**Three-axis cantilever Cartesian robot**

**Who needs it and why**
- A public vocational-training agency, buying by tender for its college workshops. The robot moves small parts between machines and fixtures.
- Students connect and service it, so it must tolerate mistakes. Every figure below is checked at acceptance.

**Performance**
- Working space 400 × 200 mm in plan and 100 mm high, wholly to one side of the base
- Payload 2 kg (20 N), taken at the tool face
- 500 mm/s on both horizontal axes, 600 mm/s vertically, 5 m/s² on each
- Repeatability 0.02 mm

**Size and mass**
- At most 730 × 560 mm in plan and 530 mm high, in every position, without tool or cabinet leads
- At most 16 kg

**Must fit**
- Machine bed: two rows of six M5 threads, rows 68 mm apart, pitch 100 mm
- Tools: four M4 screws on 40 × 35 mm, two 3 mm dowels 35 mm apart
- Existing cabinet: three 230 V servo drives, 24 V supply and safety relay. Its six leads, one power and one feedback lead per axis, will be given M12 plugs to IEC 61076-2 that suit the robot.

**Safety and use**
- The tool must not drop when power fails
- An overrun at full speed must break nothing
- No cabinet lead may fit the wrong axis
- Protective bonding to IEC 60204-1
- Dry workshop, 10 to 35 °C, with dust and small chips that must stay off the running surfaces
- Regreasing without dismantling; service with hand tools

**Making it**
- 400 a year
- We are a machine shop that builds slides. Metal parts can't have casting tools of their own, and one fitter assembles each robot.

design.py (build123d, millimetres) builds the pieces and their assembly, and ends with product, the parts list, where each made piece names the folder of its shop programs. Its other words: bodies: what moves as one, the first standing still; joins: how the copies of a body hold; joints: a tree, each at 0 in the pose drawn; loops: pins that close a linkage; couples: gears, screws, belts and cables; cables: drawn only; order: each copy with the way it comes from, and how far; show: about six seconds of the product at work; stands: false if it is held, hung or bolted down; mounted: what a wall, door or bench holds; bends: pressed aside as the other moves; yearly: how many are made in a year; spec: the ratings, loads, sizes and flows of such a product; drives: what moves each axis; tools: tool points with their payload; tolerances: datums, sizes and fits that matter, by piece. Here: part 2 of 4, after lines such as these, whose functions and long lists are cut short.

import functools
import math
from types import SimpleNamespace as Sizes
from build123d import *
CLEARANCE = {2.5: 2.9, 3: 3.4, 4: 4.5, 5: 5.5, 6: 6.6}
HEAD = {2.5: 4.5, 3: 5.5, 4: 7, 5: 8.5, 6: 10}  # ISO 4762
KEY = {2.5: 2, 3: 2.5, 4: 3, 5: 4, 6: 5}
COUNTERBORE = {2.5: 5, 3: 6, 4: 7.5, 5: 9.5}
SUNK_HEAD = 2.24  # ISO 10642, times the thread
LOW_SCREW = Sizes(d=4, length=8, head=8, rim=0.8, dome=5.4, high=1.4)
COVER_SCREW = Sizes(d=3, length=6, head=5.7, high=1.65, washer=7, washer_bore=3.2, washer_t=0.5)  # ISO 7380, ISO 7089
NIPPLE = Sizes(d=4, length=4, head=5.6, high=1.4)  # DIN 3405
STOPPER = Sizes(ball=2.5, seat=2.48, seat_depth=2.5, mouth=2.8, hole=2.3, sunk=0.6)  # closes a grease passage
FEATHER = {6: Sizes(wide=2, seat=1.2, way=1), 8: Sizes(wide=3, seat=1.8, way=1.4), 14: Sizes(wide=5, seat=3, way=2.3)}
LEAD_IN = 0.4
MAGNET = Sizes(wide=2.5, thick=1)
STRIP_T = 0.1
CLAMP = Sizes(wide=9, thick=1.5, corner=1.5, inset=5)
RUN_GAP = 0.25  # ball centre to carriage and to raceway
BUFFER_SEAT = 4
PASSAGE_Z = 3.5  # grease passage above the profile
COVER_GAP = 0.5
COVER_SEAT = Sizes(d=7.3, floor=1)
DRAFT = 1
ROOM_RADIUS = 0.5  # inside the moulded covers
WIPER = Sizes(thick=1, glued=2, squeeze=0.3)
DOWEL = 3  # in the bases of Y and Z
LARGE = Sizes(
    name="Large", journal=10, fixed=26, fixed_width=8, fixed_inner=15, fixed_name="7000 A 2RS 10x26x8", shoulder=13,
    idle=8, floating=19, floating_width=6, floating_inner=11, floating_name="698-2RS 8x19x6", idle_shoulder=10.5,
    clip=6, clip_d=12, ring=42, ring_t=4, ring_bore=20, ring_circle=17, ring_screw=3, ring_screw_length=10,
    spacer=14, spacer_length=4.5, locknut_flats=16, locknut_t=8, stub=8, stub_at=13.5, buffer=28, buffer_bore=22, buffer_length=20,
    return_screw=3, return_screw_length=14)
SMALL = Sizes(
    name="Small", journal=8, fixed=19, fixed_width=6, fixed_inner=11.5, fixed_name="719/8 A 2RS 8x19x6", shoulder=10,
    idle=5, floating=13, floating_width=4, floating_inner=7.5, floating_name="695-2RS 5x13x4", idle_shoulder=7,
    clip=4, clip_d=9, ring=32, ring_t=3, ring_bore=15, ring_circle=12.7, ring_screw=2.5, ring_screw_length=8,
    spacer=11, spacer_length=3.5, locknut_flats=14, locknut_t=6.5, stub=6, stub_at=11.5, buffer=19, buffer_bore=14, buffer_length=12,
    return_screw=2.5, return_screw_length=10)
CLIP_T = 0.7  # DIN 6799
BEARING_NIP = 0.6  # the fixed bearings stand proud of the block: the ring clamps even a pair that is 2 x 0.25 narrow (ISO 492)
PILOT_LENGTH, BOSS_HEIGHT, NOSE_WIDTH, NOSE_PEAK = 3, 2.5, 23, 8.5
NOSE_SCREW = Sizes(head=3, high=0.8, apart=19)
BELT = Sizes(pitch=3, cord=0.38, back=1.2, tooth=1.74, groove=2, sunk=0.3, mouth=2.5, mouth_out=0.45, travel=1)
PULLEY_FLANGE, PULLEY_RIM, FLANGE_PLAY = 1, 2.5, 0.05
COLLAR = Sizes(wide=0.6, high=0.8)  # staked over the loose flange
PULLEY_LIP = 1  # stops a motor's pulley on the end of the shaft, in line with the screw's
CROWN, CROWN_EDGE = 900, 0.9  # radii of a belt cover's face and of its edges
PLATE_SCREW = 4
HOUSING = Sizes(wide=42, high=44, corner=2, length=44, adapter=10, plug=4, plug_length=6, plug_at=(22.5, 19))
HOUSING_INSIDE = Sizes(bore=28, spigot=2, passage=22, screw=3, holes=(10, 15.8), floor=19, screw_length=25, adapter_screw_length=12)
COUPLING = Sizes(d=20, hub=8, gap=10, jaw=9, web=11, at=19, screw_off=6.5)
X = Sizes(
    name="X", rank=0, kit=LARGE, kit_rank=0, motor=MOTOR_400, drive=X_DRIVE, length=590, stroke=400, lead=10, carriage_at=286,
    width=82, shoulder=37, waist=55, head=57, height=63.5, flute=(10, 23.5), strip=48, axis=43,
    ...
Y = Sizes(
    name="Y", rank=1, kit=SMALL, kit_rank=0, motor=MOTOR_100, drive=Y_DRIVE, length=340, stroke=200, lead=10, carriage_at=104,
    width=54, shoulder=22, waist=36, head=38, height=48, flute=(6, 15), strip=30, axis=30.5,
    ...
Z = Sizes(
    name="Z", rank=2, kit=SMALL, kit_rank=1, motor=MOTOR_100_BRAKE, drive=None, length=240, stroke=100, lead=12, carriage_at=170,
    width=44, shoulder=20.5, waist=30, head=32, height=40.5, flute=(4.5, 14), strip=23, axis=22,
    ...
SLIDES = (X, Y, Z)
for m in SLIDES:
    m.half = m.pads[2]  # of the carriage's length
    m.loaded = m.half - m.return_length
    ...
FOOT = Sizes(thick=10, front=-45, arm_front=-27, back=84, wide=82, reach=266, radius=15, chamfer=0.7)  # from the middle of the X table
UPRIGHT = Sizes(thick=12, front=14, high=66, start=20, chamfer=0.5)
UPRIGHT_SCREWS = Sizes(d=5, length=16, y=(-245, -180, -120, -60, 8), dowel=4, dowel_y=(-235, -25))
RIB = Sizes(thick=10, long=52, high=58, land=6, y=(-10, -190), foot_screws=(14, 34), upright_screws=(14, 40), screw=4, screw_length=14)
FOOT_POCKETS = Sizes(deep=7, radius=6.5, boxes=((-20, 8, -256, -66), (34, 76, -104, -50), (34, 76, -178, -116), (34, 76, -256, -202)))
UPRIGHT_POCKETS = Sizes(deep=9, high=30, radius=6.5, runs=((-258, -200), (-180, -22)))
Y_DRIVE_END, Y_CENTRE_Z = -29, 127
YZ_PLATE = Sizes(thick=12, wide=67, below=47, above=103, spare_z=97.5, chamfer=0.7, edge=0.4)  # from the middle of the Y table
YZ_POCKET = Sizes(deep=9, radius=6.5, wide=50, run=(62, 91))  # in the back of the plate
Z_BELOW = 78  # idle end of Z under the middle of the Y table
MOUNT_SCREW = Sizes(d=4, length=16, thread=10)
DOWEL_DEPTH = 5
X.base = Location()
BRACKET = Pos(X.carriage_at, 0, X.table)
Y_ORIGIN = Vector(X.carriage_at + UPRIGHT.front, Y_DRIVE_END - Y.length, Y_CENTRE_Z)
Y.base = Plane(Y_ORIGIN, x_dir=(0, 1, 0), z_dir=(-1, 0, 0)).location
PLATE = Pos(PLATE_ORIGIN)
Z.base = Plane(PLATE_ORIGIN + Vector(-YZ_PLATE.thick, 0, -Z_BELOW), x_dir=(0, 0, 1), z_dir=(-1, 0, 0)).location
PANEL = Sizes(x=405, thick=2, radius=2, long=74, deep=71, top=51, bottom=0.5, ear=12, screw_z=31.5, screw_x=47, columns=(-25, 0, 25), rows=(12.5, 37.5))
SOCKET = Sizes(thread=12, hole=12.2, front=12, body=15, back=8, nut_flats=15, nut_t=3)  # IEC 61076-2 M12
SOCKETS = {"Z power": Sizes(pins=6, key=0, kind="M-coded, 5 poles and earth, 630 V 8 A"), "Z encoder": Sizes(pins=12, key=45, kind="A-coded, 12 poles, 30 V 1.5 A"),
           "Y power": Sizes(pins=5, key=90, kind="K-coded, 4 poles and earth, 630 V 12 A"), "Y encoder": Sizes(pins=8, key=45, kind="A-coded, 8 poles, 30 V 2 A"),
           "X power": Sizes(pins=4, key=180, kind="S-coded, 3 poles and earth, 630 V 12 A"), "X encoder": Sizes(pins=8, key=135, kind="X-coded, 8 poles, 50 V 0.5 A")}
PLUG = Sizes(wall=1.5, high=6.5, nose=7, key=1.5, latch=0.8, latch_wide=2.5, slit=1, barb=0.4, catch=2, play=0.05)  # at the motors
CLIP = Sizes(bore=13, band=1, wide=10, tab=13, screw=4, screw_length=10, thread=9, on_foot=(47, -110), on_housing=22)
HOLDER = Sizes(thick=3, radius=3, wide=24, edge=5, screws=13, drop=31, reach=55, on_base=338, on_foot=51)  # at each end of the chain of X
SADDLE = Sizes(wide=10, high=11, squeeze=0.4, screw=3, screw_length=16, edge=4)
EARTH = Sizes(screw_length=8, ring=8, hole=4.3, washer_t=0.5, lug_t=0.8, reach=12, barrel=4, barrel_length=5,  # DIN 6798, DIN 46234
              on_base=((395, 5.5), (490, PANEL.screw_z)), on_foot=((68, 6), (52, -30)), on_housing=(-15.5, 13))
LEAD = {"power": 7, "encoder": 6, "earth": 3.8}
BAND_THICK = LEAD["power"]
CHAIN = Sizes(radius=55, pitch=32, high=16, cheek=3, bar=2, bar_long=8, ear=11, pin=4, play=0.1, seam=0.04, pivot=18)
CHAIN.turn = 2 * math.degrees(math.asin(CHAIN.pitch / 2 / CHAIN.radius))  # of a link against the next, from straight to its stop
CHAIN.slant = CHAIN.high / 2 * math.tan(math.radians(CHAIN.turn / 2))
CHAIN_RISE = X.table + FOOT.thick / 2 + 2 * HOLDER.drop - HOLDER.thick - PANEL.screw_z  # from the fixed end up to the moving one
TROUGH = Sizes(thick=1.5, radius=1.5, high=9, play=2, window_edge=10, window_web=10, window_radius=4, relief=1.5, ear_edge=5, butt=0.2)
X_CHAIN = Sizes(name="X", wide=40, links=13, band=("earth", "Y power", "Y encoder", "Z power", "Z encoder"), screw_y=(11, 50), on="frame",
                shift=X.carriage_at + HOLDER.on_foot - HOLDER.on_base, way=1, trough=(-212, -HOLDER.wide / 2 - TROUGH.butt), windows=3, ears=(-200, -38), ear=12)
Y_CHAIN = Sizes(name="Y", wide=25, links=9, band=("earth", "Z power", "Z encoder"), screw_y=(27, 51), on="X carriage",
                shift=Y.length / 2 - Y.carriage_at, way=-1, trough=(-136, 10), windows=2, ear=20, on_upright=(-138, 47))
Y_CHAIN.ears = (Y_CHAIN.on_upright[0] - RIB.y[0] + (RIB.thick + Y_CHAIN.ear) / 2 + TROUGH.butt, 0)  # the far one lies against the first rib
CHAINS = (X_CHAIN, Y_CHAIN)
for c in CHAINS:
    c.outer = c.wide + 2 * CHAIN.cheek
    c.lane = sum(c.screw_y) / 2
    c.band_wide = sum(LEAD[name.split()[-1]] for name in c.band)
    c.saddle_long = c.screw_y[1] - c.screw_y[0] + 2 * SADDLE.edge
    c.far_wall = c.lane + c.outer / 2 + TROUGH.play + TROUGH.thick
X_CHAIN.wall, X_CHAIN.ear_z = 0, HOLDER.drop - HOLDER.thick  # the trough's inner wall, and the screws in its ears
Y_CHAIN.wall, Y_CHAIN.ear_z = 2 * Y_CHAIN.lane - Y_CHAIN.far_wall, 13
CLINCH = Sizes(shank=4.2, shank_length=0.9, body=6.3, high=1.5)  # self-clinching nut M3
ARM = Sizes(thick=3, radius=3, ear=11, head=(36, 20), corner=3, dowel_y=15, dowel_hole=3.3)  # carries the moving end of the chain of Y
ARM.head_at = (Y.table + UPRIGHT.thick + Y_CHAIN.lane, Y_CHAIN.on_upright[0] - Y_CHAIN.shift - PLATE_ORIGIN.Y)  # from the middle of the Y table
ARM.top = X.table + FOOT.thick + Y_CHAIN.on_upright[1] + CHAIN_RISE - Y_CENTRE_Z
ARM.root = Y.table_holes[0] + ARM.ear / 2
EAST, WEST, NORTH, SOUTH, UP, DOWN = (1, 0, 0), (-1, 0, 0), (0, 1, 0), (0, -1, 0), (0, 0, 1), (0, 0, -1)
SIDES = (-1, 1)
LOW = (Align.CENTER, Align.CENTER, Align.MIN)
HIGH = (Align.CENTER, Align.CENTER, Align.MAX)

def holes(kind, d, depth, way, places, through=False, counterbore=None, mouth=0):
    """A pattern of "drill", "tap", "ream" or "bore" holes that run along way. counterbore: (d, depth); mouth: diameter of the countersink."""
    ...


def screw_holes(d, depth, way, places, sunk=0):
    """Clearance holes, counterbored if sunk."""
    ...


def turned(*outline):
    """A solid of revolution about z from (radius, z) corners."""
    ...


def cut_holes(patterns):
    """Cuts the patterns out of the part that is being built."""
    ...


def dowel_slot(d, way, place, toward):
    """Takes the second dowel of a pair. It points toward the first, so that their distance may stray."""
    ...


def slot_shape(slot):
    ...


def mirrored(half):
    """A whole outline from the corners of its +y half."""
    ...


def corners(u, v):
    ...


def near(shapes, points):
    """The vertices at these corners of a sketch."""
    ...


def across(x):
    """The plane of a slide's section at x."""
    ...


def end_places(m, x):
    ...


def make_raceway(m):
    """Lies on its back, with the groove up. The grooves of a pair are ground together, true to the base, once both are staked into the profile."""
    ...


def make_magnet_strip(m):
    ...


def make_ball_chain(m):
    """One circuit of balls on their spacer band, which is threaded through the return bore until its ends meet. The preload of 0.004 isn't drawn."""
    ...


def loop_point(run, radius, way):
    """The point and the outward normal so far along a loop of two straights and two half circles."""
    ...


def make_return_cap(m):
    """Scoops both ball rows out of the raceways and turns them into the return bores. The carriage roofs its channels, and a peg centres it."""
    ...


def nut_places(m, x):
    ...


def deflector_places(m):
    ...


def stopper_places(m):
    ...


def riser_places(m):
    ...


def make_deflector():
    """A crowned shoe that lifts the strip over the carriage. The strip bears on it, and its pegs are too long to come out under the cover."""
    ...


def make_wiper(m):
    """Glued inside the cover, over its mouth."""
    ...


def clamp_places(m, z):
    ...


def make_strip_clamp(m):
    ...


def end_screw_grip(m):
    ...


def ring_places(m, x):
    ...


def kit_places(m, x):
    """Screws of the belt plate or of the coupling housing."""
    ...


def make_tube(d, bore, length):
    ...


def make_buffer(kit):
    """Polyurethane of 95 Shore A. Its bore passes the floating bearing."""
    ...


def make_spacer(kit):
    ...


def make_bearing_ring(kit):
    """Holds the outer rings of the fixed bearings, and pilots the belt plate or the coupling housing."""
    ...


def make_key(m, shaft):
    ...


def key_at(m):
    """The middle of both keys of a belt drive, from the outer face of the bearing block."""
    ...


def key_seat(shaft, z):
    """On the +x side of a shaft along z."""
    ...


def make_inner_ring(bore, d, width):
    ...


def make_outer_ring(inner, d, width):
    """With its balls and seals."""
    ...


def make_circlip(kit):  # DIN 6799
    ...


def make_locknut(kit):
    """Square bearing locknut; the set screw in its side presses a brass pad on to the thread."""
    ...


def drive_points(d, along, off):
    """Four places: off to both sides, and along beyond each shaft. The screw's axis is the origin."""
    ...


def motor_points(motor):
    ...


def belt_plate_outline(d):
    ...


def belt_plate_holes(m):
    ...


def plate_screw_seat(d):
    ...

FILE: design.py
def make_belt_plate(m):
    """Lies on its motor side. It carries the motor, and slides on the bearing ring to tension the belt."""
    d, outline = m.drive, belt_plate_outline(m.drive)
    with BuildPart() as plate:
        extrude(outline, amount=d.plate, dir=UP)
        with BuildSketch():
            SlotCenterToCenter(2 * BELT.travel, m.kit.ring + 0.05)
            with Locations(*corners(*d.plate_holes)):
                SlotCenterToCenter(2 * BELT.travel, CLEARANCE[PLATE_SCREW])
        extrude(amount=d.plate, mode=Mode.SUBTRACT)
        with BuildSketch(Plane.XY.offset(plate_screw_seat(d))):
            with Locations(*corners(*d.plate_holes)):
                SlotCenterToCenter(2 * BELT.travel, COUNTERBORE[PLATE_SCREW])
        extrude(amount=d.plate, mode=Mode.SUBTRACT)
        cut_holes(belt_plate_holes(m))
    return plate.part


def belt_cover_form(d, wall=0):
    """The outside of a belt cover or, with its wall, the room in it: a crowned box with a notch in each corner."""
    middle, radius = d.side * d.centres / 2, d.notch + wall
    floor = 0 if wall else d.notch_floor
    with BuildPart() as form:
        with BuildSketch():
            with Locations((middle, 0)):
                RectangleRounded(d.centres + 2 * (d.end - wall), d.wide - 2 * wall, 1)
        extrude(amount=d.cover, taper=DRAFT)
        with BuildSketch(Plane.XZ.offset(0)):
            with BuildLine():
                top, reach = d.cover - wall, d.centres + d.end
                arc = RadiusArc((middle, top), (middle + reach, top - CROWN + math.sqrt(CROWN ** 2 - reach ** 2)), CROWN)
                Polyline(arc @ 1, (middle + reach, 0), (middle, 0), arc @ 0)
            make_face()
        revolve(axis=Axis((middle, 0, 0), UP), mode=Mode.INTERSECT)
        with BuildSketch(Plane.XY.offset(floor)):
            with Locations(*drive_points(d, d.lid_holes[0] + 10, d.lid_holes[1] + 10)):
                RectangleRounded(20 + 2 * radius, 20 + 2 * radius, radius)
        extrude(amount=d.cover, taper=-DRAFT / 2 if wall else -DRAFT, mode=Mode.SUBTRACT)
        roof = form.faces().filter_by(GeomType.SPHERE).edges()
        fillet(roof.filter_by(lambda e: e.length > 0.01 and max(abs(v.Y) for v in e.vertices()) > 0.01), ROOM_RADIUS if wall else CROWN_EDGE)
    return form.part


def make_belt_cover(d):
    outside, room = belt_cover_form(d), belt_cover_form(d, d.wall)
    with BuildPart() as cover:
        add(outside)
        add(room, mode=Mode.SUBTRACT)
        with BuildSketch(Plane.XY.offset(d.lid_floor)):
            with Locations(*drive_points(d, *d.lid_holes)):
                Circle(COUNTERBORE[d.lid_screw] / 2)
        extrude(amount=d.notch_floor - d.lid_floor, taper=-DRAFT, mode=Mode.SUBTRACT)
        cut_holes([screw_holes(d.lid_screw, d.lid_floor, UP, [(*p, 0) for p in drive_points(d, *d.lid_holes)])])
    return cover.part


def groove_points(d, phase, out):
    """Middles of a pulley's grooves, so far outside the tip circle; phase is in pitches from +x."""
    r = d.tip_radius + out
    return [(r * math.cos(a), r * math.sin(a)) for a in (2 * math.pi * (k + phase) / d.teeth for k in range(d.teeth))]


def groove_phase(m, on_motor):
    """The belt's straight run decides how the motor's pulley stands to the screw's."""
    return (m.drive.centres / BELT.pitch) % 1 if on_motor else 0


def pulley_bore(m, on_motor):
    return m.motor.shaft if on_motor else m.kit.stub


def bore_corners(m, on_motor):
    """(radius, z) of a pulley's bore, from the loose flange to the end of the hub."""
    r, floor, length = pulley_bore(m, on_motor) / 2, m.motor.shaft_length - m.kit.stub_at, m.drive.pulley_length
    return [(r + 0.3, 0), (r, 0.3), *([(r, floor), (r - PULLEY_LIP, floor), (r - PULLEY_LIP, length)] if on_motor else [(r, length)])]


def keyway(m, on_motor):
    """Its width, and how far it reaches from the axis."""
    bore = pulley_bore(m, on_motor)
    return FEATHER[bore].wide, bore / 2 + FEATHER[bore].way


def pulley_holes(m, on_motor):
    d = m.drive
    wall = (d.hub - pulley_bore(m, on_motor)) / 2
    return [holes("tap", d.set_screw, wall + 1, way, [(-way[0] * d.hub / 2, -way[1] * d.hub / 2, d.set_z)], True) for way in (WEST, SOUTH)]


def make_pulley(m, on_motor, staked=True):
    """Collar and seat for the loose flange, teeth, fixed flange and hub; a key drives it, and one of the two set screws bears on the key."""
    d, (key, reach) = m.drive, keyway(m, on_motor)
    seat, teeth, hub = (d.seat - FLANGE_PLAY) / 2, PULLEY_FLANGE + d.face, 2 * PULLEY_FLANGE + d.face
    root, lip, high = seat - COLLAR.wide, seat + COLLAR.wide, COLLAR.high
    collar = [(root, -high / 2), (lip, -high / 2), (lip, 0), (seat, 0)] if staked else [(root, -high), (seat, -high)]
    with BuildPart() as pulley:
        with BuildSketch(Plane.XZ):
            Polygon((root, 0), *collar, (seat, PULLEY_FLANGE), (d.tip_radius, PULLEY_FLANGE), (d.tip_radius, teeth),
                    (d.tip_radius + PULLEY_RIM, teeth), (d.tip_radius + PULLEY_RIM, hub), (d.hub / 2, hub), (d.hub / 2, d.pulley_length),
                    *bore_corners(m, on_motor)[::-1], align=None)
        revolve(axis=Axis.Z)
        Box(reach, key, d.pulley_length, align=(Align.MIN, Align.CENTER, Align.MIN), mode=Mode.SUBTRACT)
        with BuildSketch(Plane.XY.offset(PULLEY_FLANGE)):
            for size, out in ((BELT.groove, -BELT.sunk), (BELT.mouth, BELT.mouth_out)):
                with Locations(*groove_points(d, groove_phase(m, on_motor), out)):
                    Circle(size / 2)
        extrude(amount=d.face, mode=Mode.SUBTRACT)
        cut_holes(pulley_holes(m, on_motor))
    return pulley.part


def make_pulley_flange(d):
    return make_tube(2 * (d.tip_radius + PULLEY_RIM), d.seat, PULLEY_FLANGE)


def make_belt(d):
    """Drawn about the middle between the shafts, with the screw at -x."""
    count = d.teeth + round(2 * d.centres / BELT.pitch)
    teeth = [loop_point(d.centres, d.pitch_radius, k * BELT.pitch) for k in range(count)]
    with BuildPart() as belt:
        with BuildSketch():
            SlotCenterToCenter(d.centres, 2 * (d.tip_radius + BELT.back))
            SlotCenterToCenter(d.centres, 2 * d.tip_radius + 0.02, mode=Mode.SUBTRACT)
            with Locations(*[point - normal * (BELT.cord + BELT.sunk) for point, normal in teeth]):
                Circle(BELT.tooth / 2)
        extrude(amount=d.belt)
    return belt.part


# ================================================================ inline drive
def housing_outline():
    with BuildSketch() as outline:
        RectangleRounded(HOUSING.wide, HOUSING.high, HOUSING.corner)
    return outline.sketch


def plug_places():
    """The sight hole and, in the opposite wall, the hole in line with the clamp screw of the screw's hub."""
    return (-HOUSING.wide / 2, HOUSING.plug_at[1] - Z.axis, HOUSING.plug_at[0]), (HOUSING.wide / 2, COUPLING.screw_off, HOUSING.plug_at[0])


def coupling_housing_holes():
    h, inside, (sight, access) = HOUSING, HOUSING_INSIDE, plug_places()
    wall, mouth, recess = (h.wide - inside.bore) / 2, round(SUNK_HEAD * h.plug, 2), SMALL.ring_t + BEARING_NIP + 0.4
    return [holes("tap", h.plug, wall + 1.5, EAST, [sight], True, mouth=mouth),
            holes("tap", h.plug, wall + 3.2, WEST, [access], True, mouth=mouth),
            holes("tap", CLIP.screw, EARTH.screw_length, NORTH, [(EARTH.on_housing[0], -h.high / 2, EARTH.on_housing[1])]),
            holes("tap", CLIP.screw, (h.high - inside.bore) / 2 + 0.5, NORTH, [(0, -h.high / 2, CLIP.on_housing)], True),
            holes("bore", SMALL.ring, recess, UP, [(0, 0, 0)]),
            holes("bore", inside.bore, h.length - recess, UP, [(0, 0, recess)], True),
            holes("drill", COUNTERBORE[inside.screw], h.length - inside.floor, DOWN, [(*p, h.length) for p in corners(*inside.holes)]),
            screw_holes(inside.screw, inside.floor, UP, [(*p, 0) for p in corners(*inside.holes)]),
            holes("tap", inside.screw, 7.5, DOWN, [(*p, h.length) for p in corners(*inside.holes[::-1])])]


def make_coupling_housing():
    outline = housing_outline()
    with BuildPart() as housing:
        extrude(outline, amount=HOUSING.length, dir=UP)
        chamfer(housing.faces().sort_by(Axis.Z)[-1].edges() + housing.faces().sort_by(Axis.Z)[0].edges(), 0.3)
        cut_holes(coupling_housing_holes())
        chamfer(housing.edges().filter_by(GeomType.CIRCLE).group_by(Axis.Z)[-1].sort_by(SortBy.RADIUS)[-1], LEAD_IN)
    return housing.part


def adapter_holes():
    h, inside, motor = HOUSING, HOUSING_INSIDE, Z.motor
    return [holes("bore", motor.pilot, PILOT_LENGTH + 0.5, DOWN, [(0, 0, h.adapter)]),
            holes("drill", inside.passage, h.adapter + inside.spigot - PILOT_LENGTH - 0.5, DOWN, [(0, 0, h.adapter - PILOT_LENGTH - 0.5)], True),
            screw_holes(inside.screw, h.adapter, DOWN, [(*p, h.adapter) for p in corners(*inside.holes[::-1])], inside.screw + 1),
            holes("tap", motor.screw, h.adapter, DOWN, [(*p, h.adapter) for p in motor_points(motor)], True)]


def make_motor_adapter():
    outline = housing_outline()
    with BuildPart() as adapter:
        extrude(outline, amount=HOUSING.adapter, dir=UP)
        chamfer(adapter.faces().sort_by(Axis.Z)[-1].edges(), 0.3)
        Cylinder(HOUSING_INSIDE.bore / 2 - 0.025, HOUSING_INSIDE.spigot, align=HIGH)
        chamfer(adapter.faces().sort_by(Axis.Z)[0].edges(), LEAD_IN)
        cut_holes(adapter_holes())
    return adapter.part


def sectors(count, start):
    """Eighths of the coupling's circle, outside the spider's web."""
    c = COUPLING
    with BuildSketch() as eighths:
        with PolarLocations(0, count, start):
            Polygon((0, 0), *[(c.d, s * c.d * math.tan(math.pi / 8)) for s in SIDES], align=None)
        Circle(c.d / 2, mode=Mode.INTERSECT)
        Circle(c.web / 2, mode=Mode.SUBTRACT)
    return eighths.sketch


def make_coupling_hub(bore):
    """Half of a plug-in jaw coupling: a slit clamp hub with its screw and two jaws."""
    c, jaws, screw = COUPLING, sectors(2, 0), make_cap_screw(2.5, 5)
    with BuildPart() as hub:
        Cylinder(c.d / 2, c.hub, align=LOW)
        with BuildSketch(Plane.XY.offset(c.hub)):
            add(jaws)
        extrude(amount=c.jaw)
        cut_holes([holes("drill", bore, c.hub, UP, [(0, 0, 0)], True, mouth=bore + 2 * LEAD_IN)])
        with Locations((0, -c.d / 4, 0)):
            Box(0.8, c.d / 2 + 1, c.hub, align=LOW, mode=Mode.SUBTRACT)
        with Locations(Plane((-2.5, -c.screw_off, (c.hub - 1) / 2), z_dir=WEST)):
            Cylinder(2.5, c.d, align=LOW, mode=Mode.SUBTRACT)
            add(screw)
    return hub.part


def make_coupling_spider():
    c, arms = COUPLING, sectors(4, 45)
    with BuildPart() as spider:
        with BuildSketch():
            add(arms)
            Circle(c.web / 2)
            Circle(Z.motor.shaft / 2 + 0.25, mode=Mode.SUBTRACT)
        extrude(amount=c.gap)
    return spider.part


# ================================================================ motors, bought
def nose_slope(s):
    """The face of the encoder outlet that looks toward the flange, with its x across the motor."""
    low, high = Vector(0, s.side / 2 + 1, s.body + 1), Vector(0, s.nose_out, s.length - NOSE_PEAK)
    return Plane((low + high) / 2, x_dir=EAST, z_dir=(high - low).cross(Vector(EAST)))


def plug_seats(m):
    """Where the plugs go into a motor's two outlets."""
    s = m.motor
    power = s.outlet[0] + NOSE_PEAK
    if m is Y:
        return {"power": Plane((0, s.outlet_out, power), x_dir=EAST, z_dir=NORTH).location, "encoder": nose_slope(s).location}
    side = -1 if m is X else 1
    return {kind: Plane((side * NOSE_WIDTH / 2, y, z), x_dir=UP, z_dir=(side, 0, 0)).location
            for kind, y, z in (("power", s.outlet_out - 5.8, power), ("encoder", s.side / 2 + 4.7, s.length - NOSE_PEAK))}


def corner_reliefs(s):
    """For the flange screws and the tie screws."""
    middle = motor_points(s)[-1][0] + 5
    with BuildSketch() as reliefs:
        with Locations(*corners(middle, middle)):
            RectangleRounded(10 + 2 * s.relief, 10 + 2 * s.relief, s.relief)
    return reliefs.sketch


def make_motor(m):
    """Flange on z = 0, shaft toward -z, cable outlets toward +y."""
    s = m.motor
    half, cap, screws, reliefs = s.side / 2, s.length - BOSS_HEIGHT, motor_points(s), corner_reliefs(s)
    wells = {kind: plug_well(m, kind) for kind in plug_seats(m)}
    with BuildSketch() as full:
        RectangleRounded(s.side, s.side, s.corner)
    with BuildSketch() as relieved:
        Rectangle(s.side, s.side)
        add(reliefs, mode=Mode.SUBTRACT)
        fillet(relieved.vertices().filter_by(lambda v: max(abs(v.X), abs(v.Y)) > half - 0.01), s.relief_edge)
    with BuildPart() as motor:
        with Locations((0, 0, cap)):  # the boss of the cap, whose slope runs on along both sides of the encoder outlet
            Cone(s.boss[0] / 2, s.boss[1] / 2, BOSS_HEIGHT, align=LOW)
        with BuildSketch(Plane.XZ):
            Polygon(*mirrored([((NOSE_WIDTH + s.boss[0] - s.boss[1]) / 2, cap), (NOSE_WIDTH / 2, s.length)]), align=None)
        extrude(amount=1 - half)
        extrude(reliefs, amount=s.length, dir=UP, mode=Mode.SUBTRACT)
        extrude(relieved.sketch, amount=cap, dir=UP)
        for start, end in ((0, s.flange), (s.relief_to, s.body)):
            if end > start:
                with BuildSketch(Plane.XY.offset(start)):
                    add(full.sketch)
                extrude(amount=end - start)
        for seam in s.seams:
            with BuildSketch(Plane.XY.offset(seam)):
                Rectangle(s.side + 1, s.side + 1)
                Rectangle(s.side - 0.6, s.side - 0.6, mode=Mode.SUBTRACT)
            extrude(amount=0.4, mode=Mode.SUBTRACT)
        if s.relief_to < s.body:
            with Locations(*[(*p, s.body) for p in screws]):
                Cylinder(2.6, 3, align=LOW)
        if s.notch:
            with Locations((s.notch, -half, s.flange / 2)):
                Box(3, 2, 3.5, mode=Mode.SUBTRACT)
        with BuildSketch(Plane.YZ):  # encoder outlet and power outlet
            Polygon((0, s.length), (0, s.body + 1), (half + 1, s.body + 1), (s.nose_out, s.length - NOSE_PEAK), (s.nose, s.length), align=None)
            a, b, out = *s.outlet, s.outlet_out
            Polygon((half - 1, a), (out - 4, a), (out, a + 3), (out, a + 13.5), (out - 3, a + 15.5), (out, a + 19), (out - (b - a - 23) / 4, b - 2), (out - 2 - (b - a - 23) / 4, b), (half - 1, b), align=None)
        extrude(amount=NOSE_WIDTH / 2, both=True)
        with Locations(nose_slope(s)):
            with GridLocations(NOSE_SCREW.apart, 0, 2, 1):
                Cylinder(NOSE_SCREW.head / 2, 2 * NOSE_SCREW.high)
        u, v = s.cap_screw
        with Locations(*[(x, y, cap) for x, y in ((u, v), (-v, u), (-u, -v), (v, -u))]):
            Cylinder(s.cap_head[0] / 2 + 0.7, BOSS_HEIGHT, align=LOW, mode=Mode.SUBTRACT)
            add(pan_head(*s.cap_head))
        for kind, seat in plug_seats(m).items():
            with Locations(seat):
                add(wells[kind], mode=Mode.SUBTRACT)
        Cylinder(s.pilot / 2 - 0.01, PILOT_LENGTH, align=HIGH)
        chamfer(motor.faces().sort_by(Axis.Z)[0].edges(), LEAD_IN)
        cut_holes([screw_holes(s.screw, s.flange, UP, [(*p, 0) for p in screws]),
                   holes("drill", s.shaft + 0.1, PILOT_LENGTH + s.body - 9.9, UP, [(0, 0, -PILOT_LENGTH)])])
    return motor.part


def make_motor_shaft(m):
    """Keyed for a pulley, or plain for a clamp hub."""
    s, key = m.motor, m.drive and make_key(m, m.motor.shaft)
    with BuildPart() as shaft:
        with Locations((0, 0, -s.shaft_length)):
            Cylinder(s.shaft / 2, s.shaft_length + s.body - 10, align=LOW)
        chamfer(shaft.faces().sort_by(Axis.Z)[0].edges(), LEAD_IN)
        if m.drive:
            with Locations(key_seat(s.shaft, -key_at(m))):
                add(key, mode=Mode.SUBTRACT)
    return shaft.part


# ================================================================ bracket and plate
def rib_foot_places():
    return [(UPRIGHT.front + UPRIGHT.thick + x, y) for y in RIB.y for x in RIB.foot_screws]


def foot_outline():
    f = FOOT
    crook = (f.arm_front, -f.wide / 2)
    with BuildSketch() as outline:
        Polygon((f.front, f.wide / 2), (f.front, -f.wide / 2), crook, (f.arm_front, -f.reach), (f.back, -f.reach), (f.back, f.wide / 2), align=None)
        fillet(near(outline.vertices(), [crook]), f.radius)
    return outline.sketch


def foot_holes():
    wall = UPRIGHT.front + UPRIGHT.thick / 2
    return [screw_holes(X.table_screw, FOOT.thick, UP, [(*p, 0) for p in corners(*X.table_holes)]),
            holes("tap", CLIP.screw, FOOT.thick, DOWN, [(*p, FOOT.thick) for p in (CLIP.on_foot, *EARTH.on_foot)], True),
            holes("tap", CLIP.screw, CLIP.thread, SOUTH, [(HOLDER.on_foot + s * HOLDER.screws / 2, FOOT.wide / 2, FOOT.thick / 2) for s in SIDES]),
            holes("ream", X.table_dowel, DOWEL_DEPTH + 0.5, UP, [(0, s * X.table_holes[1], 0) for s in SIDES]),
            holes("ream", UPRIGHT_SCREWS.dowel, DOWEL_DEPTH + 0.5, DOWN, [(wall, y, FOOT.thick) for y in UPRIGHT_SCREWS.dowel_y]),
            screw_holes(UPRIGHT_SCREWS.d, FOOT.thick, UP, [(wall, y, 0) for y in UPRIGHT_SCREWS.y], UPRIGHT_SCREWS.d + 0.5),
            screw_holes(RIB.screw, FOOT.thick, UP, [(*p, 0) for p in rib_foot_places()], RIB.screw + 0.5)]

def make_bracket_foot():
    outline = foot_outline()
    with BuildPart() as foot:
        extrude(outline, amount=FOOT.thick, dir=UP)
        chamfer(foot.faces().sort_by(Axis.Z)[-1].edges(), FOOT.chamfer)
        with BuildSketch():
            for x0, x1, y0, y1 in FOOT_POCKETS.boxes:
                with Locations(((x0 + x1) / 2, (y0 + y1) / 2)):
                    RectangleRounded(x1 - x0, y1 - y0, FOOT_POCKETS.radius)
        extrude(amount=FOOT_POCKETS.deep, mode=Mode.SUBTRACT)
        cut_holes(foot_holes())
    return foot.part


UPRIGHT_CENTRE = Y_CENTRE_Z - X.table - FOOT.thick


def y_mount_points():
    return [(Y_ORIGIN.Y + x, UPRIGHT_CENTRE + s * Y.mount_y) for x in Y.mount_x[1:] for s in SIDES]


def y_dowel_points():
    return [(Y_ORIGIN.Y + x, UPRIGHT_CENTRE - Y.mount_y) for x in Y.dowel_x]


def rib_upright_points():
    return [(y, z) for y in RIB.y for z in RIB.upright_screws]


def trough_upright_points():
    y, z = Y_CHAIN.on_upright
    return [(y - x, z + Y_CHAIN.ear_z) for x in Y_CHAIN.ears]


def upright_holes():
    t = UPRIGHT.thick
    return [screw_holes(MOUNT_SCREW.d, t, WEST, [(t, *p) for p in y_mount_points()], MOUNT_SCREW.d + 0.5),
            screw_holes(RIB.screw, t, EAST, [(0, *p) for p in rib_upright_points()], RIB.screw + 2.5),
            holes("tap", CLIP.screw, t, WEST, [(t, *p) for p in trough_upright_points()], True),
            holes("ream", DOWEL, DOWEL_DEPTH + 0.5, EAST, [(0, *p) for p in y_dowel_points()]),
            holes("tap", UPRIGHT_SCREWS.d, 13, UP, [(t / 2, y, 0) for y in UPRIGHT_SCREWS.y]),
            holes("ream", UPRIGHT_SCREWS.dowel, DOWEL_DEPTH + 0.5, UP, [(t / 2, UPRIGHT_SCREWS.dowel_y[1], 0)])]


def upright_slot():
    return dowel_slot(UPRIGHT_SCREWS.dowel, UP, (UPRIGHT.thick / 2, UPRIGHT_SCREWS.dowel_y[0], 0), NORTH)


def make_bracket_upright():
    with BuildPart() as upright:
        with Locations((0, -FOOT.reach, 0)):
            Box(UPRIGHT.thick, FOOT.reach + UPRIGHT.start, UPRIGHT.high, align=Align.MIN)
        chamfer(upright.faces().sort_by(Axis.Z)[-1].edges(), UPRIGHT.chamfer)
        with BuildSketch(Plane.YZ):
            for y0, y1 in UPRIGHT_POCKETS.runs:
                with Locations(((y0 + y1) / 2, UPRIGHT_CENTRE)):
                    RectangleRounded(y1 - y0, UPRIGHT_POCKETS.high, UPRIGHT_POCKETS.radius)
        extrude(amount=UPRIGHT_POCKETS.deep, mode=Mode.SUBTRACT)
        cut_holes(upright_holes())
        add(slot_shape(upright_slot()), mode=Mode.SUBTRACT)
    return upright.part


def rib_outline():
    with BuildSketch() as outline:
        Polygon((0, 0), (RIB.long, 0), (RIB.long, RIB.land), (2 * RIB.land, RIB.high - RIB.land), (RIB.land, RIB.high), (0, RIB.high), align=None)
    return outline.sketch


def rib_holes():
    return [holes("tap", RIB.screw, 10, UP, [(x, 0, 0) for x in RIB.foot_screws]),
            holes("tap", RIB.screw, 10, EAST, [(0, 0, z) for z in RIB.upright_screws])]


def make_bracket_rib():
    outline = rib_outline()
    with BuildPart() as rib:
        with BuildSketch(Plane.XZ):
            add(outline)
        extrude(amount=RIB.thick / 2, both=True)
        cut_holes(rib_holes())
    return rib.part


def z_mount_points():
    return [(s * Z.mount_y, x - Z_BELOW) for x in Z.mount_x[:2] for s in SIDES]


def z_dowel_points():
    return [(Z.mount_y, x - Z_BELOW) for x in Z.dowel_x]


def arm_dowel_points():
    return [(s * ARM.dowel_y, YZ_PLATE.spare_z) for s in SIDES]


def yz_plate_holes():
    t = YZ_PLATE.thick
    return [screw_holes(Y.table_screw, t, EAST, [(-t, *p) for p in corners(*Y.table_holes)], Y.table_screw + 0.5),
            holes("tap", CLIP.screw, t, EAST, [(-t, s * Y.table_holes[0], YZ_PLATE.spare_z) for s in SIDES], True, mouth=CLIP.screw + 1.5),
            holes("ream", DOWEL, DOWEL_DEPTH + 0.5, EAST, [(-t, *p) for p in z_dowel_points()]),
            screw_holes(MOUNT_SCREW.d, t, WEST, [(0, *p) for p in z_mount_points()], MOUNT_SCREW.d + 0.5),
            holes("ream", Y.table_dowel, DOWEL_DEPTH + 0.5, WEST, [(0, 0, -Y.table_holes[1])]),
            holes("ream", DOWEL, DOWEL_DEPTH + 0.5, WEST, [(0, *p) for p in arm_dowel_points()])]


def yz_plate_slot():
    return dowel_slot(Y.table_dowel, WEST, (0, 0, Y.table_holes[1]), DOWN)


def yz_plate_outline():
    p = YZ_PLATE
    with BuildSketch() as outline:
        with Locations((0, (p.above - p.below) / 2)):
            Rectangle(p.wide, p.below + p.above)
        chamfer(outline.vertices(), p.chamfer)
    return outline.sketch


def make_yz_plate():
    outline = yz_plate_outline()
    with BuildPart() as plate:
        with BuildSketch(Plane.YZ):
            add(outline)
        extrude(amount=-YZ_PLATE.thick)
        chamfer(plate.faces().sort_by(Axis.X)[0].edges(), YZ_PLATE.edge)
        with BuildSketch(Plane.YZ):
            with Locations((0, sum(YZ_POCKET.run) / 2)):
                RectangleRounded(YZ_POCKET.wide, YZ_POCKET.run[1] - YZ_POCKET.run[0], YZ_POCKET.radius)
        extrude(amount=-YZ_POCKET.deep, mode=Mode.SUBTRACT)
        cut_holes(yz_plate_holes())
        add(slot_shape(yz_plate_slot()), mode=Mode.SUBTRACT)
    return plate.part


# ================================================================ cable fittings
def socket_points():
    """Column by column, the lower socket first."""
    return [(x, z) for x in PANEL.columns for z in PANEL.rows]


def make_socket_panel():
    """A hood on the side of X: two ears for the screws, a roof, and a front wall for the six sockets."""
    p, low = PANEL, PANEL.screw_z - PANEL.ear / 2
    with BuildPart() as panel:
        with BuildSketch(Plane.YZ) as section:
            inner = [(p.deep - p.thick, p.top - p.thick), (p.thick, p.top - p.thick)]
            outer = [(0, p.top), (p.deep, p.top)]
            Polygon((0, low), *outer, (p.deep, p.bottom), (p.deep - p.thick, p.bottom), *inner, (p.thick, low), align=None)
            fillet(near(section.vertices(), inner), p.radius)
            fillet(near(section.vertices(), outer), p.radius + p.thick)
        extrude(amount=p.long / 2, both=True)
        with BuildSketch(Plane.XZ):
            with Locations((0, p.screw_z)):
                SlotCenterToCenter(2 * p.screw_x, p.ear)
        extrude(amount=-p.thick)
        cut_holes([screw_holes(CLIP.screw, p.thick, NORTH, [(s * p.screw_x, 0, p.screw_z) for s in SIDES]),
                   holes("drill", SOCKET.hole, p.thick, SOUTH, [(x, p.deep, z) for x, z in socket_points()], True)])
    return panel.part


def make_socket(name):
    """Moulded on to its lead; the shoulder bears on z = 0, and a key in the mouth clocks the plug."""
    s, coding = SOCKET, SOCKETS[name]
    with BuildPart() as socket:
        add(turned((0, -s.back), (s.body / 2 - 2, -s.back), (s.body / 2, -3), (s.body / 2, 0), (s.thread / 2, 0), (s.thread / 2, s.front),
                   (s.thread / 2 - 1.5, s.front), (s.thread / 2 - 1.5, 3), (0, 3)))
        with BuildSketch(Plane.XY.offset(3)):
            with PolarLocations(2.7, coding.pins):
                Circle(0.45)
            with PolarLocations(s.thread / 2 - 1.5, 1, coding.key):
                Rectangle(1.6, 1.4)
        extrude(amount=s.front - 5)
    return socket.part


def make_socket_nut():
    with BuildPart() as nut:
        with BuildSketch():
            RegularPolygon(SOCKET.nut_flats / 2, 6, major_radius=False)
            Circle(SOCKET.thread / 2, mode=Mode.SUBTRACT)
        extrude(amount=SOCKET.nut_t)
    return nut.part


def plug_nose(m, kind):
    """One corner is cut off as a key: another one on each axis, so that no motor takes another's plug."""
    half, back = LEAD[kind] / 2, LEAD[kind] / 2 + PLUG.wall
    a, b, c = (PLUG.key * (m is slide) for slide in (Z, Y, X))
    outline = [(-back, a - half), (a - back, -half), (half - b, -half), (half, b - half), (half, half - c), (half - c, half), (-back, half)]
    with BuildSketch() as nose:
        Polygon(*dict.fromkeys(outline), align=None)  # an uncut corner is listed twice
    return nose.sketch


def make_plug(m, kind):
    """Moulded on to its lead; the shoulder bears on z = 0. A latch springs from the tip of the nose, and a finger on its free end releases it."""
    p, side, nose = PLUG, LEAD[kind] + 2 * PLUG.wall, plug_nose(m, kind)
    inner = -side / 2 - p.slit
    outer = inner - p.latch
    with BuildPart() as plug:
        Box(side, side, p.high, align=LOW)
        chamfer(plug.edges().group_by(Axis.Z)[-1], 0.8)
        extrude(nose, amount=p.nose, dir=DOWN)
        with BuildSketch(Plane.XZ):
            Polygon((0, -p.nose), (0, p.latch - p.nose), (inner, p.latch - p.nose), (inner, p.high - 1), (outer, p.high - 1),
                    (outer, -p.catch), (outer - p.barb, -p.catch), (outer, -p.catch - 3 * p.barb), (outer, -p.nose), align=None)
        extrude(amount=p.latch_wide / 2, both=True)
    return plug.part


def plug_well(m, kind):
    """The socket in a motor's outlet, with a ledge for the barb."""
    p, nose = PLUG, plug_nose(m, kind)
    outer, floor = -LEAD[kind] / 2 - p.wall - p.slit - p.latch - p.play, -p.nose - 0.2
    with BuildPart() as well:
        with BuildSketch():
            add(nose)
            offset(amount=p.play, kind=Kind.INTERSECTION)
        extrude(amount=floor)
        with BuildSketch(Plane.XZ):
            Polygon((0, floor), (0, 0), (outer, 0), (outer, p.play - p.catch), (outer - p.barb, p.play - p.catch), (outer - p.barb, floor), align=None)
        extrude(amount=p.latch_wide / 2 + p.play, both=True)
    return well.part


def holder_holes():
    return [screw_holes(CLIP.screw, HOLDER.thick, NORTH, [(s * HOLDER.screws / 2, 0, 0) for s in SIDES]),
            holes("tap", SADDLE.screw, HOLDER.thick, UP, [(0, y, -HOLDER.drop) for y in X_CHAIN.screw_y], True)]


def make_band_holder():
    """An angle whose leg is screwed on at y = 0. The chain's end lies on its shelf: inside on the base, outside on the bracket."""
    h = HOLDER
    outer, inner = (0, -h.drop), (h.thick, h.thick - h.drop)
    with BuildPart() as holder:
        with BuildSketch(Plane.YZ) as section:
            Polygon((0, h.edge), outer, (h.reach, -h.drop), (h.reach, h.thick - h.drop), inner, (h.thick, h.edge), align=None)
            fillet(near(section.vertices(), [inner]), h.radius)
            fillet(near(section.vertices(), [outer]), h.radius + h.thick)
        extrude(amount=h.wide / 2, both=True)
        cut_holes(holder_holes())
    return holder.part


def saddle_outline(c):
    with BuildSketch() as outline:
        with Locations((c.lane, 0)):
            Rectangle(c.saddle_long, SADDLE.high, align=(Align.CENTER, Align.MIN))
            Rectangle(c.band_wide + 0.2, 2 * (BAND_THICK - SADDLE.squeeze), mode=Mode.SUBTRACT)
    return outline.sketch


def saddle_holes(c):
    return [screw_holes(SADDLE.screw, SADDLE.high, DOWN, [(0, y, SADDLE.high) for y in c.screw_y])]


def make_band_saddle(c):
    """Stands on the flange of a chain's end and squeezes the band, so that no pull reaches the leads in the chain."""
    outline = saddle_outline(c)
    with BuildPart() as saddle:
        with BuildSketch(Plane.YZ):
            add(outline)
        extrude(amount=SADDLE.wide / 2, both=True)
        cut_holes(saddle_holes(c))
    return saddle.part


def on_loop(way):
    """x and z on the line of a chain's pivots, this far on from the foot of the loop."""
    radius = CHAIN_RISE / 2
    angle = min(max(way / radius, 0), math.pi)
    return abs(way - radius * angle) - radius * math.sin(angle), radius * (1 - math.cos(angle))


def chain_links(c, travel=0):
    """Each link's first pivot and its turn from the floor: along the trough, round the loop and back to the moving end."""
    lower = 0  # the run in the trough
    for _ in range(10):
        ways = [-lower]
        for _ in range(c.links):
            ways.append(ways[-1] + CHAIN.pitch)
            for _ in range(4):  # a link is a chord of the loop
                ways[-1] += CHAIN.pitch - math.dist(on_loop(ways[-1]), on_loop(ways[-2]))
        pivots = [on_loop(way) for way in ways]
        lower += (pivots[-1][0] - pivots[0][0] - c.shift - c.way * travel) / 2
    return [((x - pivots[0][0] - CHAIN.pivot, c.lane, z + CHAIN.high / 2), math.degrees(math.atan2(abs(v - z), x - u))) for (x, z), (u, v) in zip(pivots, pivots[1:])]


def cheek_layers(c, corners, pivots, pins):
    """The sketches of a link's two cheeks, each with its run across the chain. The ears of neighbours overlap, and the outer ones carry the pins."""
    k, inside, middle, outside = CHAIN, c.wide / 2, (c.wide + CHAIN.cheek) / 2, c.outer / 2
    with BuildSketch() as plate:
        Polygon(*corners, align=None)
        with Locations(*pivots):
            Circle(k.ear / 2 + k.play, mode=Mode.SUBTRACT)
    with BuildSketch() as ears:
        Polygon(*corners, align=None)
        with Locations(*pivots):
            Circle(k.ear / 2)
            Circle((k.pin if pins else k.pin + k.play) / 2, mode=Mode.SUBTRACT)
    with BuildSketch() as pin:
        with Locations(*pivots):
            Circle(k.pin / 2)
    layers = [(plate, inside, outside), *([(ears, middle + k.play, outside), (pin, inside, outside)] if pins else [(ears, inside, middle)])]
    return [(Plane.XZ.offset(s * start) * layer.sketch, s * (end - start)) for layer, start, end in layers for s in SIDES]


def make_chain_link(c, outer):
    """Runs from its first pivot toward -x. The square shoulders lock the chain straight, the slanted ones stop it on its radius."""
    k, half, near_end, far_end = CHAIN, CHAIN.high / 2, -CHAIN.seam / 2, CHAIN.seam / 2 - CHAIN.pitch
    corners = [(near_end, -half), (near_end, 0), (near_end - k.slant, half), (far_end + k.slant, half), (far_end, 0), (far_end, -half)]
    layers = cheek_layers(c, corners, [(0, 0), (-k.pitch, 0)], outer)
    with BuildPart() as link:
        for sketch, thick in layers:
            extrude(sketch, amount=thick, dir=SOUTH)
        with Locations(*[(-k.pitch / 2, 0, s * (half - k.bar / 2)) for s in SIDES]):
            Box(k.bar_long, c.wide, k.bar)
    return link.part


def make_chain_end(c):
    """The pivoting end bracket: its pins snap into the last link, and the saddle's screws pass through its flange."""
    k, back, nose = CHAIN, -SADDLE.wide / 2 - CHAIN.play, CHAIN.seam / 2 - CHAIN.pivot
    corners = [(back, 0), (back, k.high), (nose + k.slant, k.high), (nose, k.high / 2), (nose + k.slant, 0)]
    layers = cheek_layers(c, corners, [(-k.pivot, k.high / 2)], True)
    with BuildPart() as end:
        for sketch, thick in layers:
            extrude(sketch, amount=thick, dir=SOUTH)
        with Locations((SADDLE.wide / 2, 0, 0)):
            Box(SADDLE.wide / 2 + k.pivot - k.high / 2, c.saddle_long, k.bar, align=(Align.MAX, Align.CENTER, Align.MIN))
        cut_holes([screw_holes(SADDLE.screw, k.bar, UP, [(0, y - c.lane, 0) for y in c.screw_y])])
    return end.part


def angle_section(sheet, face, reach, high):
    """A floor under z = 0 that is bent at face, up to high (or down, from a roof), and ends at reach."""
    t = math.copysign(sheet.thick, reach - face)
    level, under = (0, -sheet.thick) if high > 0 else (-sheet.thick, 0)
    with BuildSketch() as section:
        Polygon((reach, under), (face, under), (face, high), (face + t, high), (face + t, level), (reach, level), align=None)
        fillet(near(section.vertices(), [(face + t, level)]), sheet.radius)
        fillet(near(section.vertices(), [(face, under)]), sheet.radius + sheet.thick)
    return section.sketch


def trough_windows(c):
    """Dirt falls through between the tracks of the chain's cheeks."""
    t, start, end = TROUGH, c.trough[0], min(c.trough[1], -SADDLE.wide)
    pitch = (end - start - t.window_web) / c.windows
    with BuildSketch() as windows:
        with Locations(((start + end) / 2, c.lane)):
            with GridLocations(pitch, 0, c.windows, 1):
                RectangleRounded(pitch - t.window_web, c.far_wall - c.wall - 2 * t.window_edge, t.window_radius)
    return windows.sketch


def inner_wall_run(c):
    """On Y the inner wall stands between the two tabs that reach to the upright."""
    gap = c.ear / 2 + TROUGH.relief
    return (c.ears[0] + gap, c.ears[1] - gap) if c.wall else c.trough


def make_chain_trough(c):
    """Carries and guides the lower run. Two ears are screwed to the wall at y = 0."""
    t, windows, run = TROUGH, trough_windows(c), inner_wall_run(c)
    floor, ear_top = c.wall + t.thick + t.radius, c.ear_z + t.ear_edge
    walls = [(angle_section(t, c.far_wall, floor, t.high), *c.trough), (angle_section(t, c.wall, c.lane, t.high), *run),
             *[(angle_section(t, 0, c.lane, ear_top), x - c.ear / 2, x + c.ear / 2) for x in c.ears]]
    with BuildPart() as trough:
        for section, start, end in walls:
            with BuildSketch(across(start)):
                add(section)
            extrude(amount=end - start)
        with BuildSketch():
            add(windows)
            if c.wall:
                with Locations((run[0] - t.relief / 2, floor), (run[1] + t.relief / 2, floor)):
                    Circle(t.relief / 2)
                with Locations(*[(0, y) for y in c.screw_y]):
                    Circle(CLINCH.shank / 2)
        extrude(amount=-t.thick, mode=Mode.SUBTRACT)
        cut_holes([screw_holes(CLIP.screw, t.thick, NORTH, [(x, 0, c.ear_z) for x in c.ears])])
    return trough.part


def make_clinch_nut():
    n, r = CLINCH, SADDLE.screw / 2
    return turned((r, -n.shank_length), (n.shank / 2, -n.shank_length), (n.shank / 2, 0), (n.body / 2, 0), (n.body / 2, n.high), (r, n.high))


def arm_outline():
    """The shelf, from the end of the bend: it slants across the Y slide to its head."""
    (x, y), (u, v), start = ARM.head_at, (size / 2 for size in ARM.head), ARM.thick + ARM.radius
    head = [(x + u, y - v), (x + u, y + v), (x - u, y + v)]
    with BuildSketch() as outline:
        Polygon((start, 0), *head, (start, ARM.root), align=None)
        fillet(near(outline.vertices(), head), ARM.corner)
    return outline.sketch


def arm_holes():
    x, y = ARM.head_at
    return [screw_holes(CLIP.screw, ARM.thick, EAST, [(0, s * Y.table_holes[0], YZ_PLATE.spare_z) for s in SIDES]),
            holes("tap", SADDLE.screw, ARM.thick, DOWN, [(x + u - Y_CHAIN.lane, y, ARM.top) for u in Y_CHAIN.screw_y], True),
            holes("drill", ARM.dowel_hole, ARM.thick, EAST, [(0, *p) for p in arm_dowel_points()], True)]


def make_chain_arm():
    """Hangs on two dowels in the back of the YZ plate, and is screwed to its two spare holes."""
    a, outline = ARM, arm_outline()
    leg = angle_section(a, 0, 2 * a.thick + a.radius, YZ_PLATE.spare_z - a.top)
    with BuildPart() as arm:
        with BuildSketch(Plane.XY.offset(a.top)):
            add(outline)
        extrude(amount=-a.thick)
        with BuildSketch(Plane.XZ):
            with Locations((0, a.top)):
                add(leg)
            split(bisect_by=Plane.YZ.offset(a.thick + a.radius), keep=Keep.BOTTOM)
        extrude(amount=-a.root)
        with BuildSketch(Plane.YZ):
            with Locations((0, YZ_PLATE.spare_z)):
                SlotCenterToCenter(2 * Y.table_holes[0], a.ear)
        extrude(amount=a.thick)
        cut_holes(arm_holes())
    return arm.part


def make_clip():  # DIN 3016
    """Its screw hole is the origin; the leads run along x."""
    c, bore = CLIP, CLIP.bore
    with BuildPart() as clip:
        with BuildSketch(Plane.YZ):
            with Locations((-c.wide / 2, 0)):
                Rectangle(c.tab + c.wide / 2 - 1, 2 * c.band, align=Align.MIN)
            with Locations((c.tab, bore / 2 + c.band)):
                Circle(bore / 2 + c.band - 0.05)
                Circle(bore / 2, mode=Mode.SUBTRACT)
        extrude(amount=c.wide / 2, both=True)
        cut_holes([screw_holes(c.screw, 2 * c.band, UP, [(0, 0, 0)])])
    return clip.part


def make_serrated_washer():  # DIN 6798
    """Its teeth lock a short screw, and bite through the anodising under an earth terminal."""
    e = EARTH
    with BuildPart() as washer:
        with BuildSketch():
            Circle(e.ring / 2)
            Circle(e.hole / 2, mode=Mode.SUBTRACT)
            with PolarLocations(e.ring / 2, 11):
                Rectangle(1.8, 0.4, mode=Mode.SUBTRACT)
        extrude(amount=e.washer_t)
    return washer.part


def make_earth_terminal():  # DIN 46234
    """Its eye is the origin; the barrel points along x."""
    e = EARTH
    with BuildPart() as terminal:
        with BuildSketch():
            Circle(e.ring / 2)
            Rectangle(e.reach - 1, e.barrel - 1, align=(Align.MIN, Align.CENTER))
            Circle(e.hole / 2, mode=Mode.SUBTRACT)
        extrude(amount=e.lug_t)
        with BuildSketch(across(e.reach)):
            with Locations((0, e.barrel / 2 + 0.1)):
                Circle(e.barrel / 2)
                Circle(e.barrel / 2 - 0.8, mode=Mode.SUBTRACT)
        extrude(amount=-e.barrel_length)
    return terminal.part


# ================================================================ fasteners, bought
def hexagon(flats, z, depth):
    with BuildSketch(Plane.XY.offset(z)) as socket:
        RegularPolygon(flats / 2, 6, major_radius=False)
    extrude(socket.sketch, amount=-depth, mode=Mode.SUBTRACT)


@functools.cache
def make_cap_screw(d, length):  # ISO 4762
    with BuildPart() as screw:
        add(turned((0, -length), (0.38 * d, -length), (d / 2, 0.12 * d - length), (d / 2, 0), (HEAD[d] / 2, 0), (HEAD[d] / 2, 0.9 * d), (HEAD[d] / 2 - 0.1 * d, d), (0, d)))
        hexagon(KEY[d], d, 0.55 * d)
    return screw.part


@functools.cache
def make_sunk_screw(d, length):  # ISO 10642
    r = SUNK_HEAD * d / 2
    with BuildPart() as screw:
        add(turned((0, -length), (d / 2, -length), (d / 2, d / 2 - r), (r, 0), (0, 0)))
        hexagon(KEY[d] - 0.5, 0, 0.4 * d)
    return screw.part


def make_button_screw():  # ISO 7380
    s = COVER_SCREW
    with BuildPart() as screw:
        add(turned((0, -s.length), (s.d / 2, -s.length), (s.d / 2, 0), (s.head / 2, 0), (s.head / 2, 0.4), (s.head / 2 - 0.6, 1.1), (1.4, s.high), (0, s.high)))
        hexagon(2, s.high, 1.1)
    return screw.part


@functools.cache
def make_set_screw(d, length):  # ISO 4026
    with BuildPart() as screw:
        add(turned((0, -length), (0.38 * d, -length), (d / 2, 0.12 * d - length), (d / 2, 0), (0, 0)))
        hexagon(d / 2, 0, 0.4 * length)
    return screw.part


@functools.cache
def pan_head(d, high):
    """A screw head with a cross recess."""
    with BuildPart() as head:
        Cylinder(d / 2, high, align=LOW)
        fillet(head.edges().group_by(Axis.Z)[-1], 0.45 * high)
        with BuildSketch(Plane.XY.offset(high)):
            Rectangle(0.5 * d, 0.8)
            Rectangle(0.8, 0.5 * d)
        extrude(amount=-0.8 * high, mode=Mode.SUBTRACT)
    return head.part


def make_low_head_screw():
    """A flat rim with a low dome round the cross recess."""
    s = LOW_SCREW
    with BuildPart() as screw:
        with BuildSketch(Plane.XZ):
            with BuildLine():
                Polyline((0, s.high), (0, -s.length), (s.d / 2 - 0.4, -s.length), (s.d / 2, 0.4 - s.length), (s.d / 2, 0), (s.head / 2, 0),
                         (s.head / 2, s.rim - 0.2), (s.head / 2 - 0.2, s.rim), (s.dome / 2, s.rim))
                TangentArc((0, s.high), (s.dome / 2, s.rim), tangent=(1, 0))
            make_face()
        revolve(axis=Axis.Z)
        with BuildSketch(Plane.XY.offset(s.high)):
            Rectangle(s.d - 0.4, 0.8)
            Rectangle(0.8, s.d - 0.4)
        extrude(amount=-1.2, mode=Mode.SUBTRACT)
    return screw.part


def make_grease_nipple():  # DIN 3405
    n = NIPPLE
    return turned((0, -n.length), (n.d / 2, -n.length), (n.d / 2, 0), (n.head / 2, 0), (n.head / 2, n.high), (1.2, n.high), (0.4, n.high - 0.6), (0, n.high - 0.6))


def make_stopper_ball():
    with BuildPart() as ball:
        Sphere(STOPPER.ball / 2)
    return ball.part


@functools.cache
def make_dowel(d):  # ISO 2338
    length = 2 * DOWEL_DEPTH
    return turned((0, 0), (0.4 * d, 0), (d / 2, 0.1 * d), (d / 2, length - 0.1 * d), (0.4 * d, length), (0, length))


# ================================================================ places of the copies
def on(base, places, way=UP):
    """Places for pieces whose z points along way."""
    return [base * Plane(place, z_dir=way).location for place in places]


def along(m, x, y=0):
    """On a shaft of the slide, with z along it, x across and y up."""
    return m.base * Plane((x, y, m.axis), x_dir=NORTH, z_dir=EAST).location


def places(m):
    """Where the pieces of one slide go."""
    kit, car, d = m.kit, m.base * Pos(m.carriage_at, 0, 0), m.drive
    ends, grip, proud = (CLAMP.inset, m.length - CLAMP.inset), end_screw_grip(m), m.face + BEARING_NIP
    washers = [(x, y, m.wing_top + COVER_SEAT.floor) for x, y in corners(*m.cover_holes)]
    at = Sizes(
        carriage=car, block=m.base * Pos(m.length, 0, 0), strip=m.base * Pos(0, 0, m.height), screw=along(m, 0), nut=car * Pos(m.half, 0, m.axis),
        raceways=[m.base * Plane((m.length / 2, s * (m.ball_y + RUN_GAP), m.ball_z), x_dir=EAST, z_dir=(0, -s, 0)).location for s in SIDES],
        magnets=[m.base * Pos(m.length / 2, s * (m.slot + MAGNET.wide) / 2, m.height) for s in SIDES],
        chains=[car * Pos(0, s * (m.ball_y - m.turn), m.ball_z) for s in SIDES],
        returns=[car * Rot(0, 0, a) * Pos(m.loaded, 0, 0) for a in (180, 0)],
        return_screws=[p for s in SIDES for p in on(car, [(s * m.half, t * m.return_y, m.return_z) for t in SIDES], (s, 0, 0))],
        nut_screws=on(car, nut_places(m, m.half + m.flange), EAST),
        stoppers=on(car * Pos(0, 0, -STOPPER.sunk), stopper_places(m)) + on(car * Pos(0, 0, STOPPER.sunk), riser_places(m)),
        deflectors=[car * Pos(p) for p in deflector_places(m)],
        nipples=[p for s in SIDES for p in on(car, [(m.nipple_x, s * m.pad_y[1], m.height + PASSAGE_Z)], (0, s, 0))],
        wipers=[car * Rot(0, 0, a) * Plane((m.wiper_at, 0, m.height + COVER_GAP), x_dir=SOUTH, z_dir=WEST).location * Rot(DRAFT, 0, 0)
                * Pos(0, m.wiper_high / 2 - COVER_GAP + STRIP_T - WIPER.squeeze, 0) for a in (180, 0)],
        washers=on(car, washers), cover_screws=on(car * Pos(0, 0, COVER_SCREW.washer_t), washers),
        clamps=[m.base * Pos(x, 0, m.height + STRIP_T) for x in ends],
        low_screws=[*[p for s in SIDES for p in on(m.base, [(x, s * m.waist / 2, m.side_z) for x in ends], (0, s, 0))],
                    *on(m.base, clamp_places(m, m.height + STRIP_T + CLAMP.thick))],
        end_screws=on(m.base, end_places(m, -grip), WEST) + on(m.base, end_places(m, m.length + grip), EAST),
        buffers=[along(m, m.idle_tongue - BUFFER_SEAT), along(m, m.length - m.drive_tongue + BUFFER_SEAT - kit.buffer_length)],
        fixed=[along(m, m.fixed_at + k * kit.fixed_width) for k in (0, 1)],
        floating=along(m, m.floating_at), circlip=along(m, m.floating_at - CLIP_T), face=along(m, m.face), ring=along(m, proud),
        locknut=along(m, proud + kit.spacer_length), ring_screws=on(m.base, ring_places(m, proud + kit.ring_t), EAST))
    if d:
        shaft, pulley = d.side * d.centres, m.face + kit.stub_at
        at.motor = m.base * Plane((m.face, shaft, m.axis), x_dir=UP if m is X else NORTH, z_dir=WEST).location
        at.shaft = along(m, m.face, shaft) * Rot(180, 0, 0)
        at.pulleys = [along(m, pulley), along(m, pulley, shaft)]
        at.belt = along(m, pulley + PULLEY_FLANGE + 0.5, shaft / 2) * Rot(0, 0, 90 - 90 * d.side)
        at.lid = along(m, m.face + d.plate)
        at.lid_screws = on(at.lid, [(*p, d.lid_floor) for p in drive_points(d, *d.lid_holes)])
        at.plate_screws = on(m.base, kit_places(m, m.face + plate_screw_seat(d)), EAST)
        bores, long = (kit.stub, m.motor.shaft), d.set_screw + 1
        at.keys = [pulley * key_seat(bore, key_at(m) - kit.stub_at) for pulley, bore in zip(at.pulleys, bores)]
        at.set_screws = [p for pulley, bore in zip(at.pulleys, bores) for p in (
            *on(pulley, [(bore / 2 - FEATHER[bore].seat + FEATHER[bore].wide + long, 0, d.set_z)], EAST), *on(pulley, [(0, bore / 2 + long, d.set_z)], NORTH))]
    else:
        inside = HOUSING_INSIDE
        at.adapter = along(m, m.face + HOUSING.length)
        at.motor = at.shaft = at.adapter * Pos(0, 0, HOUSING.adapter) * Rot(0, 0, -90)
        at.screw_hub = along(m, m.face + COUPLING.at) * Rot(0, 0, 180)
        at.spider = at.screw_hub * Pos(0, 0, COUPLING.hub)
        at.motor_hub = at.spider * Pos(0, 0, COUPLING.gap + COUPLING.hub) * Rot(180, 0, 90)
        at.housing_screws = on(m.base, kit_places(m, m.face + inside.floor), EAST)
        at.adapter_screws = on(at.adapter, [(*p, HOUSING.adapter - inside.screw - 1) for p in corners(*inside.holes[::-1])])
        at.plug_screws = [on(at.face, [place], way)[0] for place, way in zip(plug_places(), (WEST, EAST))]
    at.motor_screws = on(at.motor, [(*p, m.motor.flange) for p in motor_points(m.motor)])
    at.plugs = {kind: at.motor * seat for kind, seat in plug_seats(m).items()}
    return at


upright = BRACKET * Pos(UPRIGHT.front, 0, FOOT.thick)
panel = Pos(PANEL.x, X.width / 2, 0)
housing = along(Z, Z.face)
sockets = dict(zip(SOCKETS, on(panel, [(u, PANEL.deep - PANEL.thick, v) for u, v in socket_points()], NORTH)))
holders = [Pos(HOLDER.on_base, X.width / 2, PANEL.screw_z), BRACKET * Pos(HOLDER.on_foot, FOOT.wide / 2, FOOT.thick / 2) * Rot(0, 180, 0)]
X_CHAIN.seats = [holders[0] * Pos(0, 0, HOLDER.thick - HOLDER.drop), holders[1] * Pos(0, 0, -HOLDER.drop) * Rot(0, 180, 0)]
Y_CHAIN.seats = [upright * Plane((UPRIGHT.thick, *Y_CHAIN.on_upright), x_dir=SOUTH, z_dir=UP).location * Pos(*p) for p in ((0, 0, 0), (Y_CHAIN.shift, 0, CHAIN_RISE))]
for c in CHAINS:
    c.saddles = [seat * Pos(0, 0, CHAIN.bar) for seat in c.seats]
    c.link_seats = [c.seats[0] * Pos(*pivot) * Rot(0, turn, 0) for pivot, turn in chain_links(c)]
    c.ear_seats = on(c.seats[0], [(x, TROUGH.thick, c.ear_z) for x in c.ears], NORTH)
clips = [BRACKET * Plane((*CLIP.on_foot, FOOT.thick), x_dir=SOUTH, z_dir=UP).location,
         housing * Plane((0, -HOUSING.high / 2, CLIP.on_housing), x_dir=DOWN, z_dir=SOUTH).location]
lock_washers = [*on(panel, [(s * PANEL.screw_x, PANEL.thick, PANEL.screw_z) for s in SIDES], NORTH),
                *[p for holder in holders for p in on(holder, [(s * HOLDER.screws / 2, HOLDER.thick, 0) for s in SIDES], NORTH)],
                *[clip * Pos(0, 0, 2 * CLIP.band) for clip in clips], *Y_CHAIN.ear_seats,
                *on(PLATE, [(ARM.thick, s * Y.table_holes[0], YZ_PLATE.spare_z) for s in SIDES], EAST), *X_CHAIN.ear_seats]
clip_screws = [seat * Pos(0, 0, EARTH.washer_t) for seat in lock_washers[:-2]]

trough_screws = [seat * Pos(0, 0, EARTH.washer_t) for seat in X_CHAIN.ear_seats]  # low heads: the loop of X passes them
# Earth screws: the two ends of the wire from the base to the bracket, those of the wire on to Z, and the one for the cabinet's earth
base_studs = [Plane((u, X.width / 2, v), x_dir=WEST, z_dir=NORTH).location for u, v in EARTH.on_base]
studs = [base_studs[0], *[BRACKET * Plane((*p, FOOT.thick), x_dir=way, z_dir=UP).location for p, way in zip(EARTH.on_foot, (NORTH, SOUTH))],
         housing * Plane((EARTH.on_housing[0], -HOUSING.high / 2, EARTH.on_housing[1]), x_dir=UP, z_dir=SOUTH).location, base_studs[1]]
lugs = [stud * Pos(0, 0, EARTH.washer_t) for stud in studs[:-1]]
earth_screws = [lug * Pos(0, 0, EARTH.lug_t) for lug in lugs] + [studs[-1] * Pos(0, 0, EARTH.washer_t)]

if __name__ == "__main__":
    x, y, z = (places(m) for m in SLIDES)
    wall = UPRIGHT.front + UPRIGHT.thick / 2
    raceway, magnet, chain, return_cap, clamp, wiper = ({m.name: make(m) for m in SLIDES} for make in (
        make_raceway, make_magnet_strip, make_ball_chain, make_return_cap, make_strip_clamp, make_wiper))
    large, small = (Sizes(
        buffer=make_buffer(k), spacer=make_spacer(k), ring=make_bearing_ring(k), locknut=make_locknut(k), circlip=make_circlip(k),
        fixed_inner=make_inner_ring(k.journal, k.fixed_inner, k.fixed_width), fixed_outer=make_outer_ring(k.fixed_inner, k.fixed, k.fixed_width),
        floating_inner=make_inner_ring(k.idle, k.floating_inner, k.floating_width), floating_outer=make_outer_ring(k.floating_inner, k.floating, k.floating_width),
        ring_screw=make_sunk_screw(k.ring_screw, k.ring_screw_length), return_screw=make_cap_screw(k.return_screw, k.return_screw_length)) for k in (LARGE, SMALL))
    deflector, nipple, low_screw, button_screw, rib = make_deflector(), make_grease_nipple(), make_low_head_screw(), make_button_screw(), make_bracket_rib()
    washer, stopper = make_tube(COVER_SCREW.washer, COVER_SCREW.washer_bore, COVER_SCREW.washer_t), make_stopper_ball()
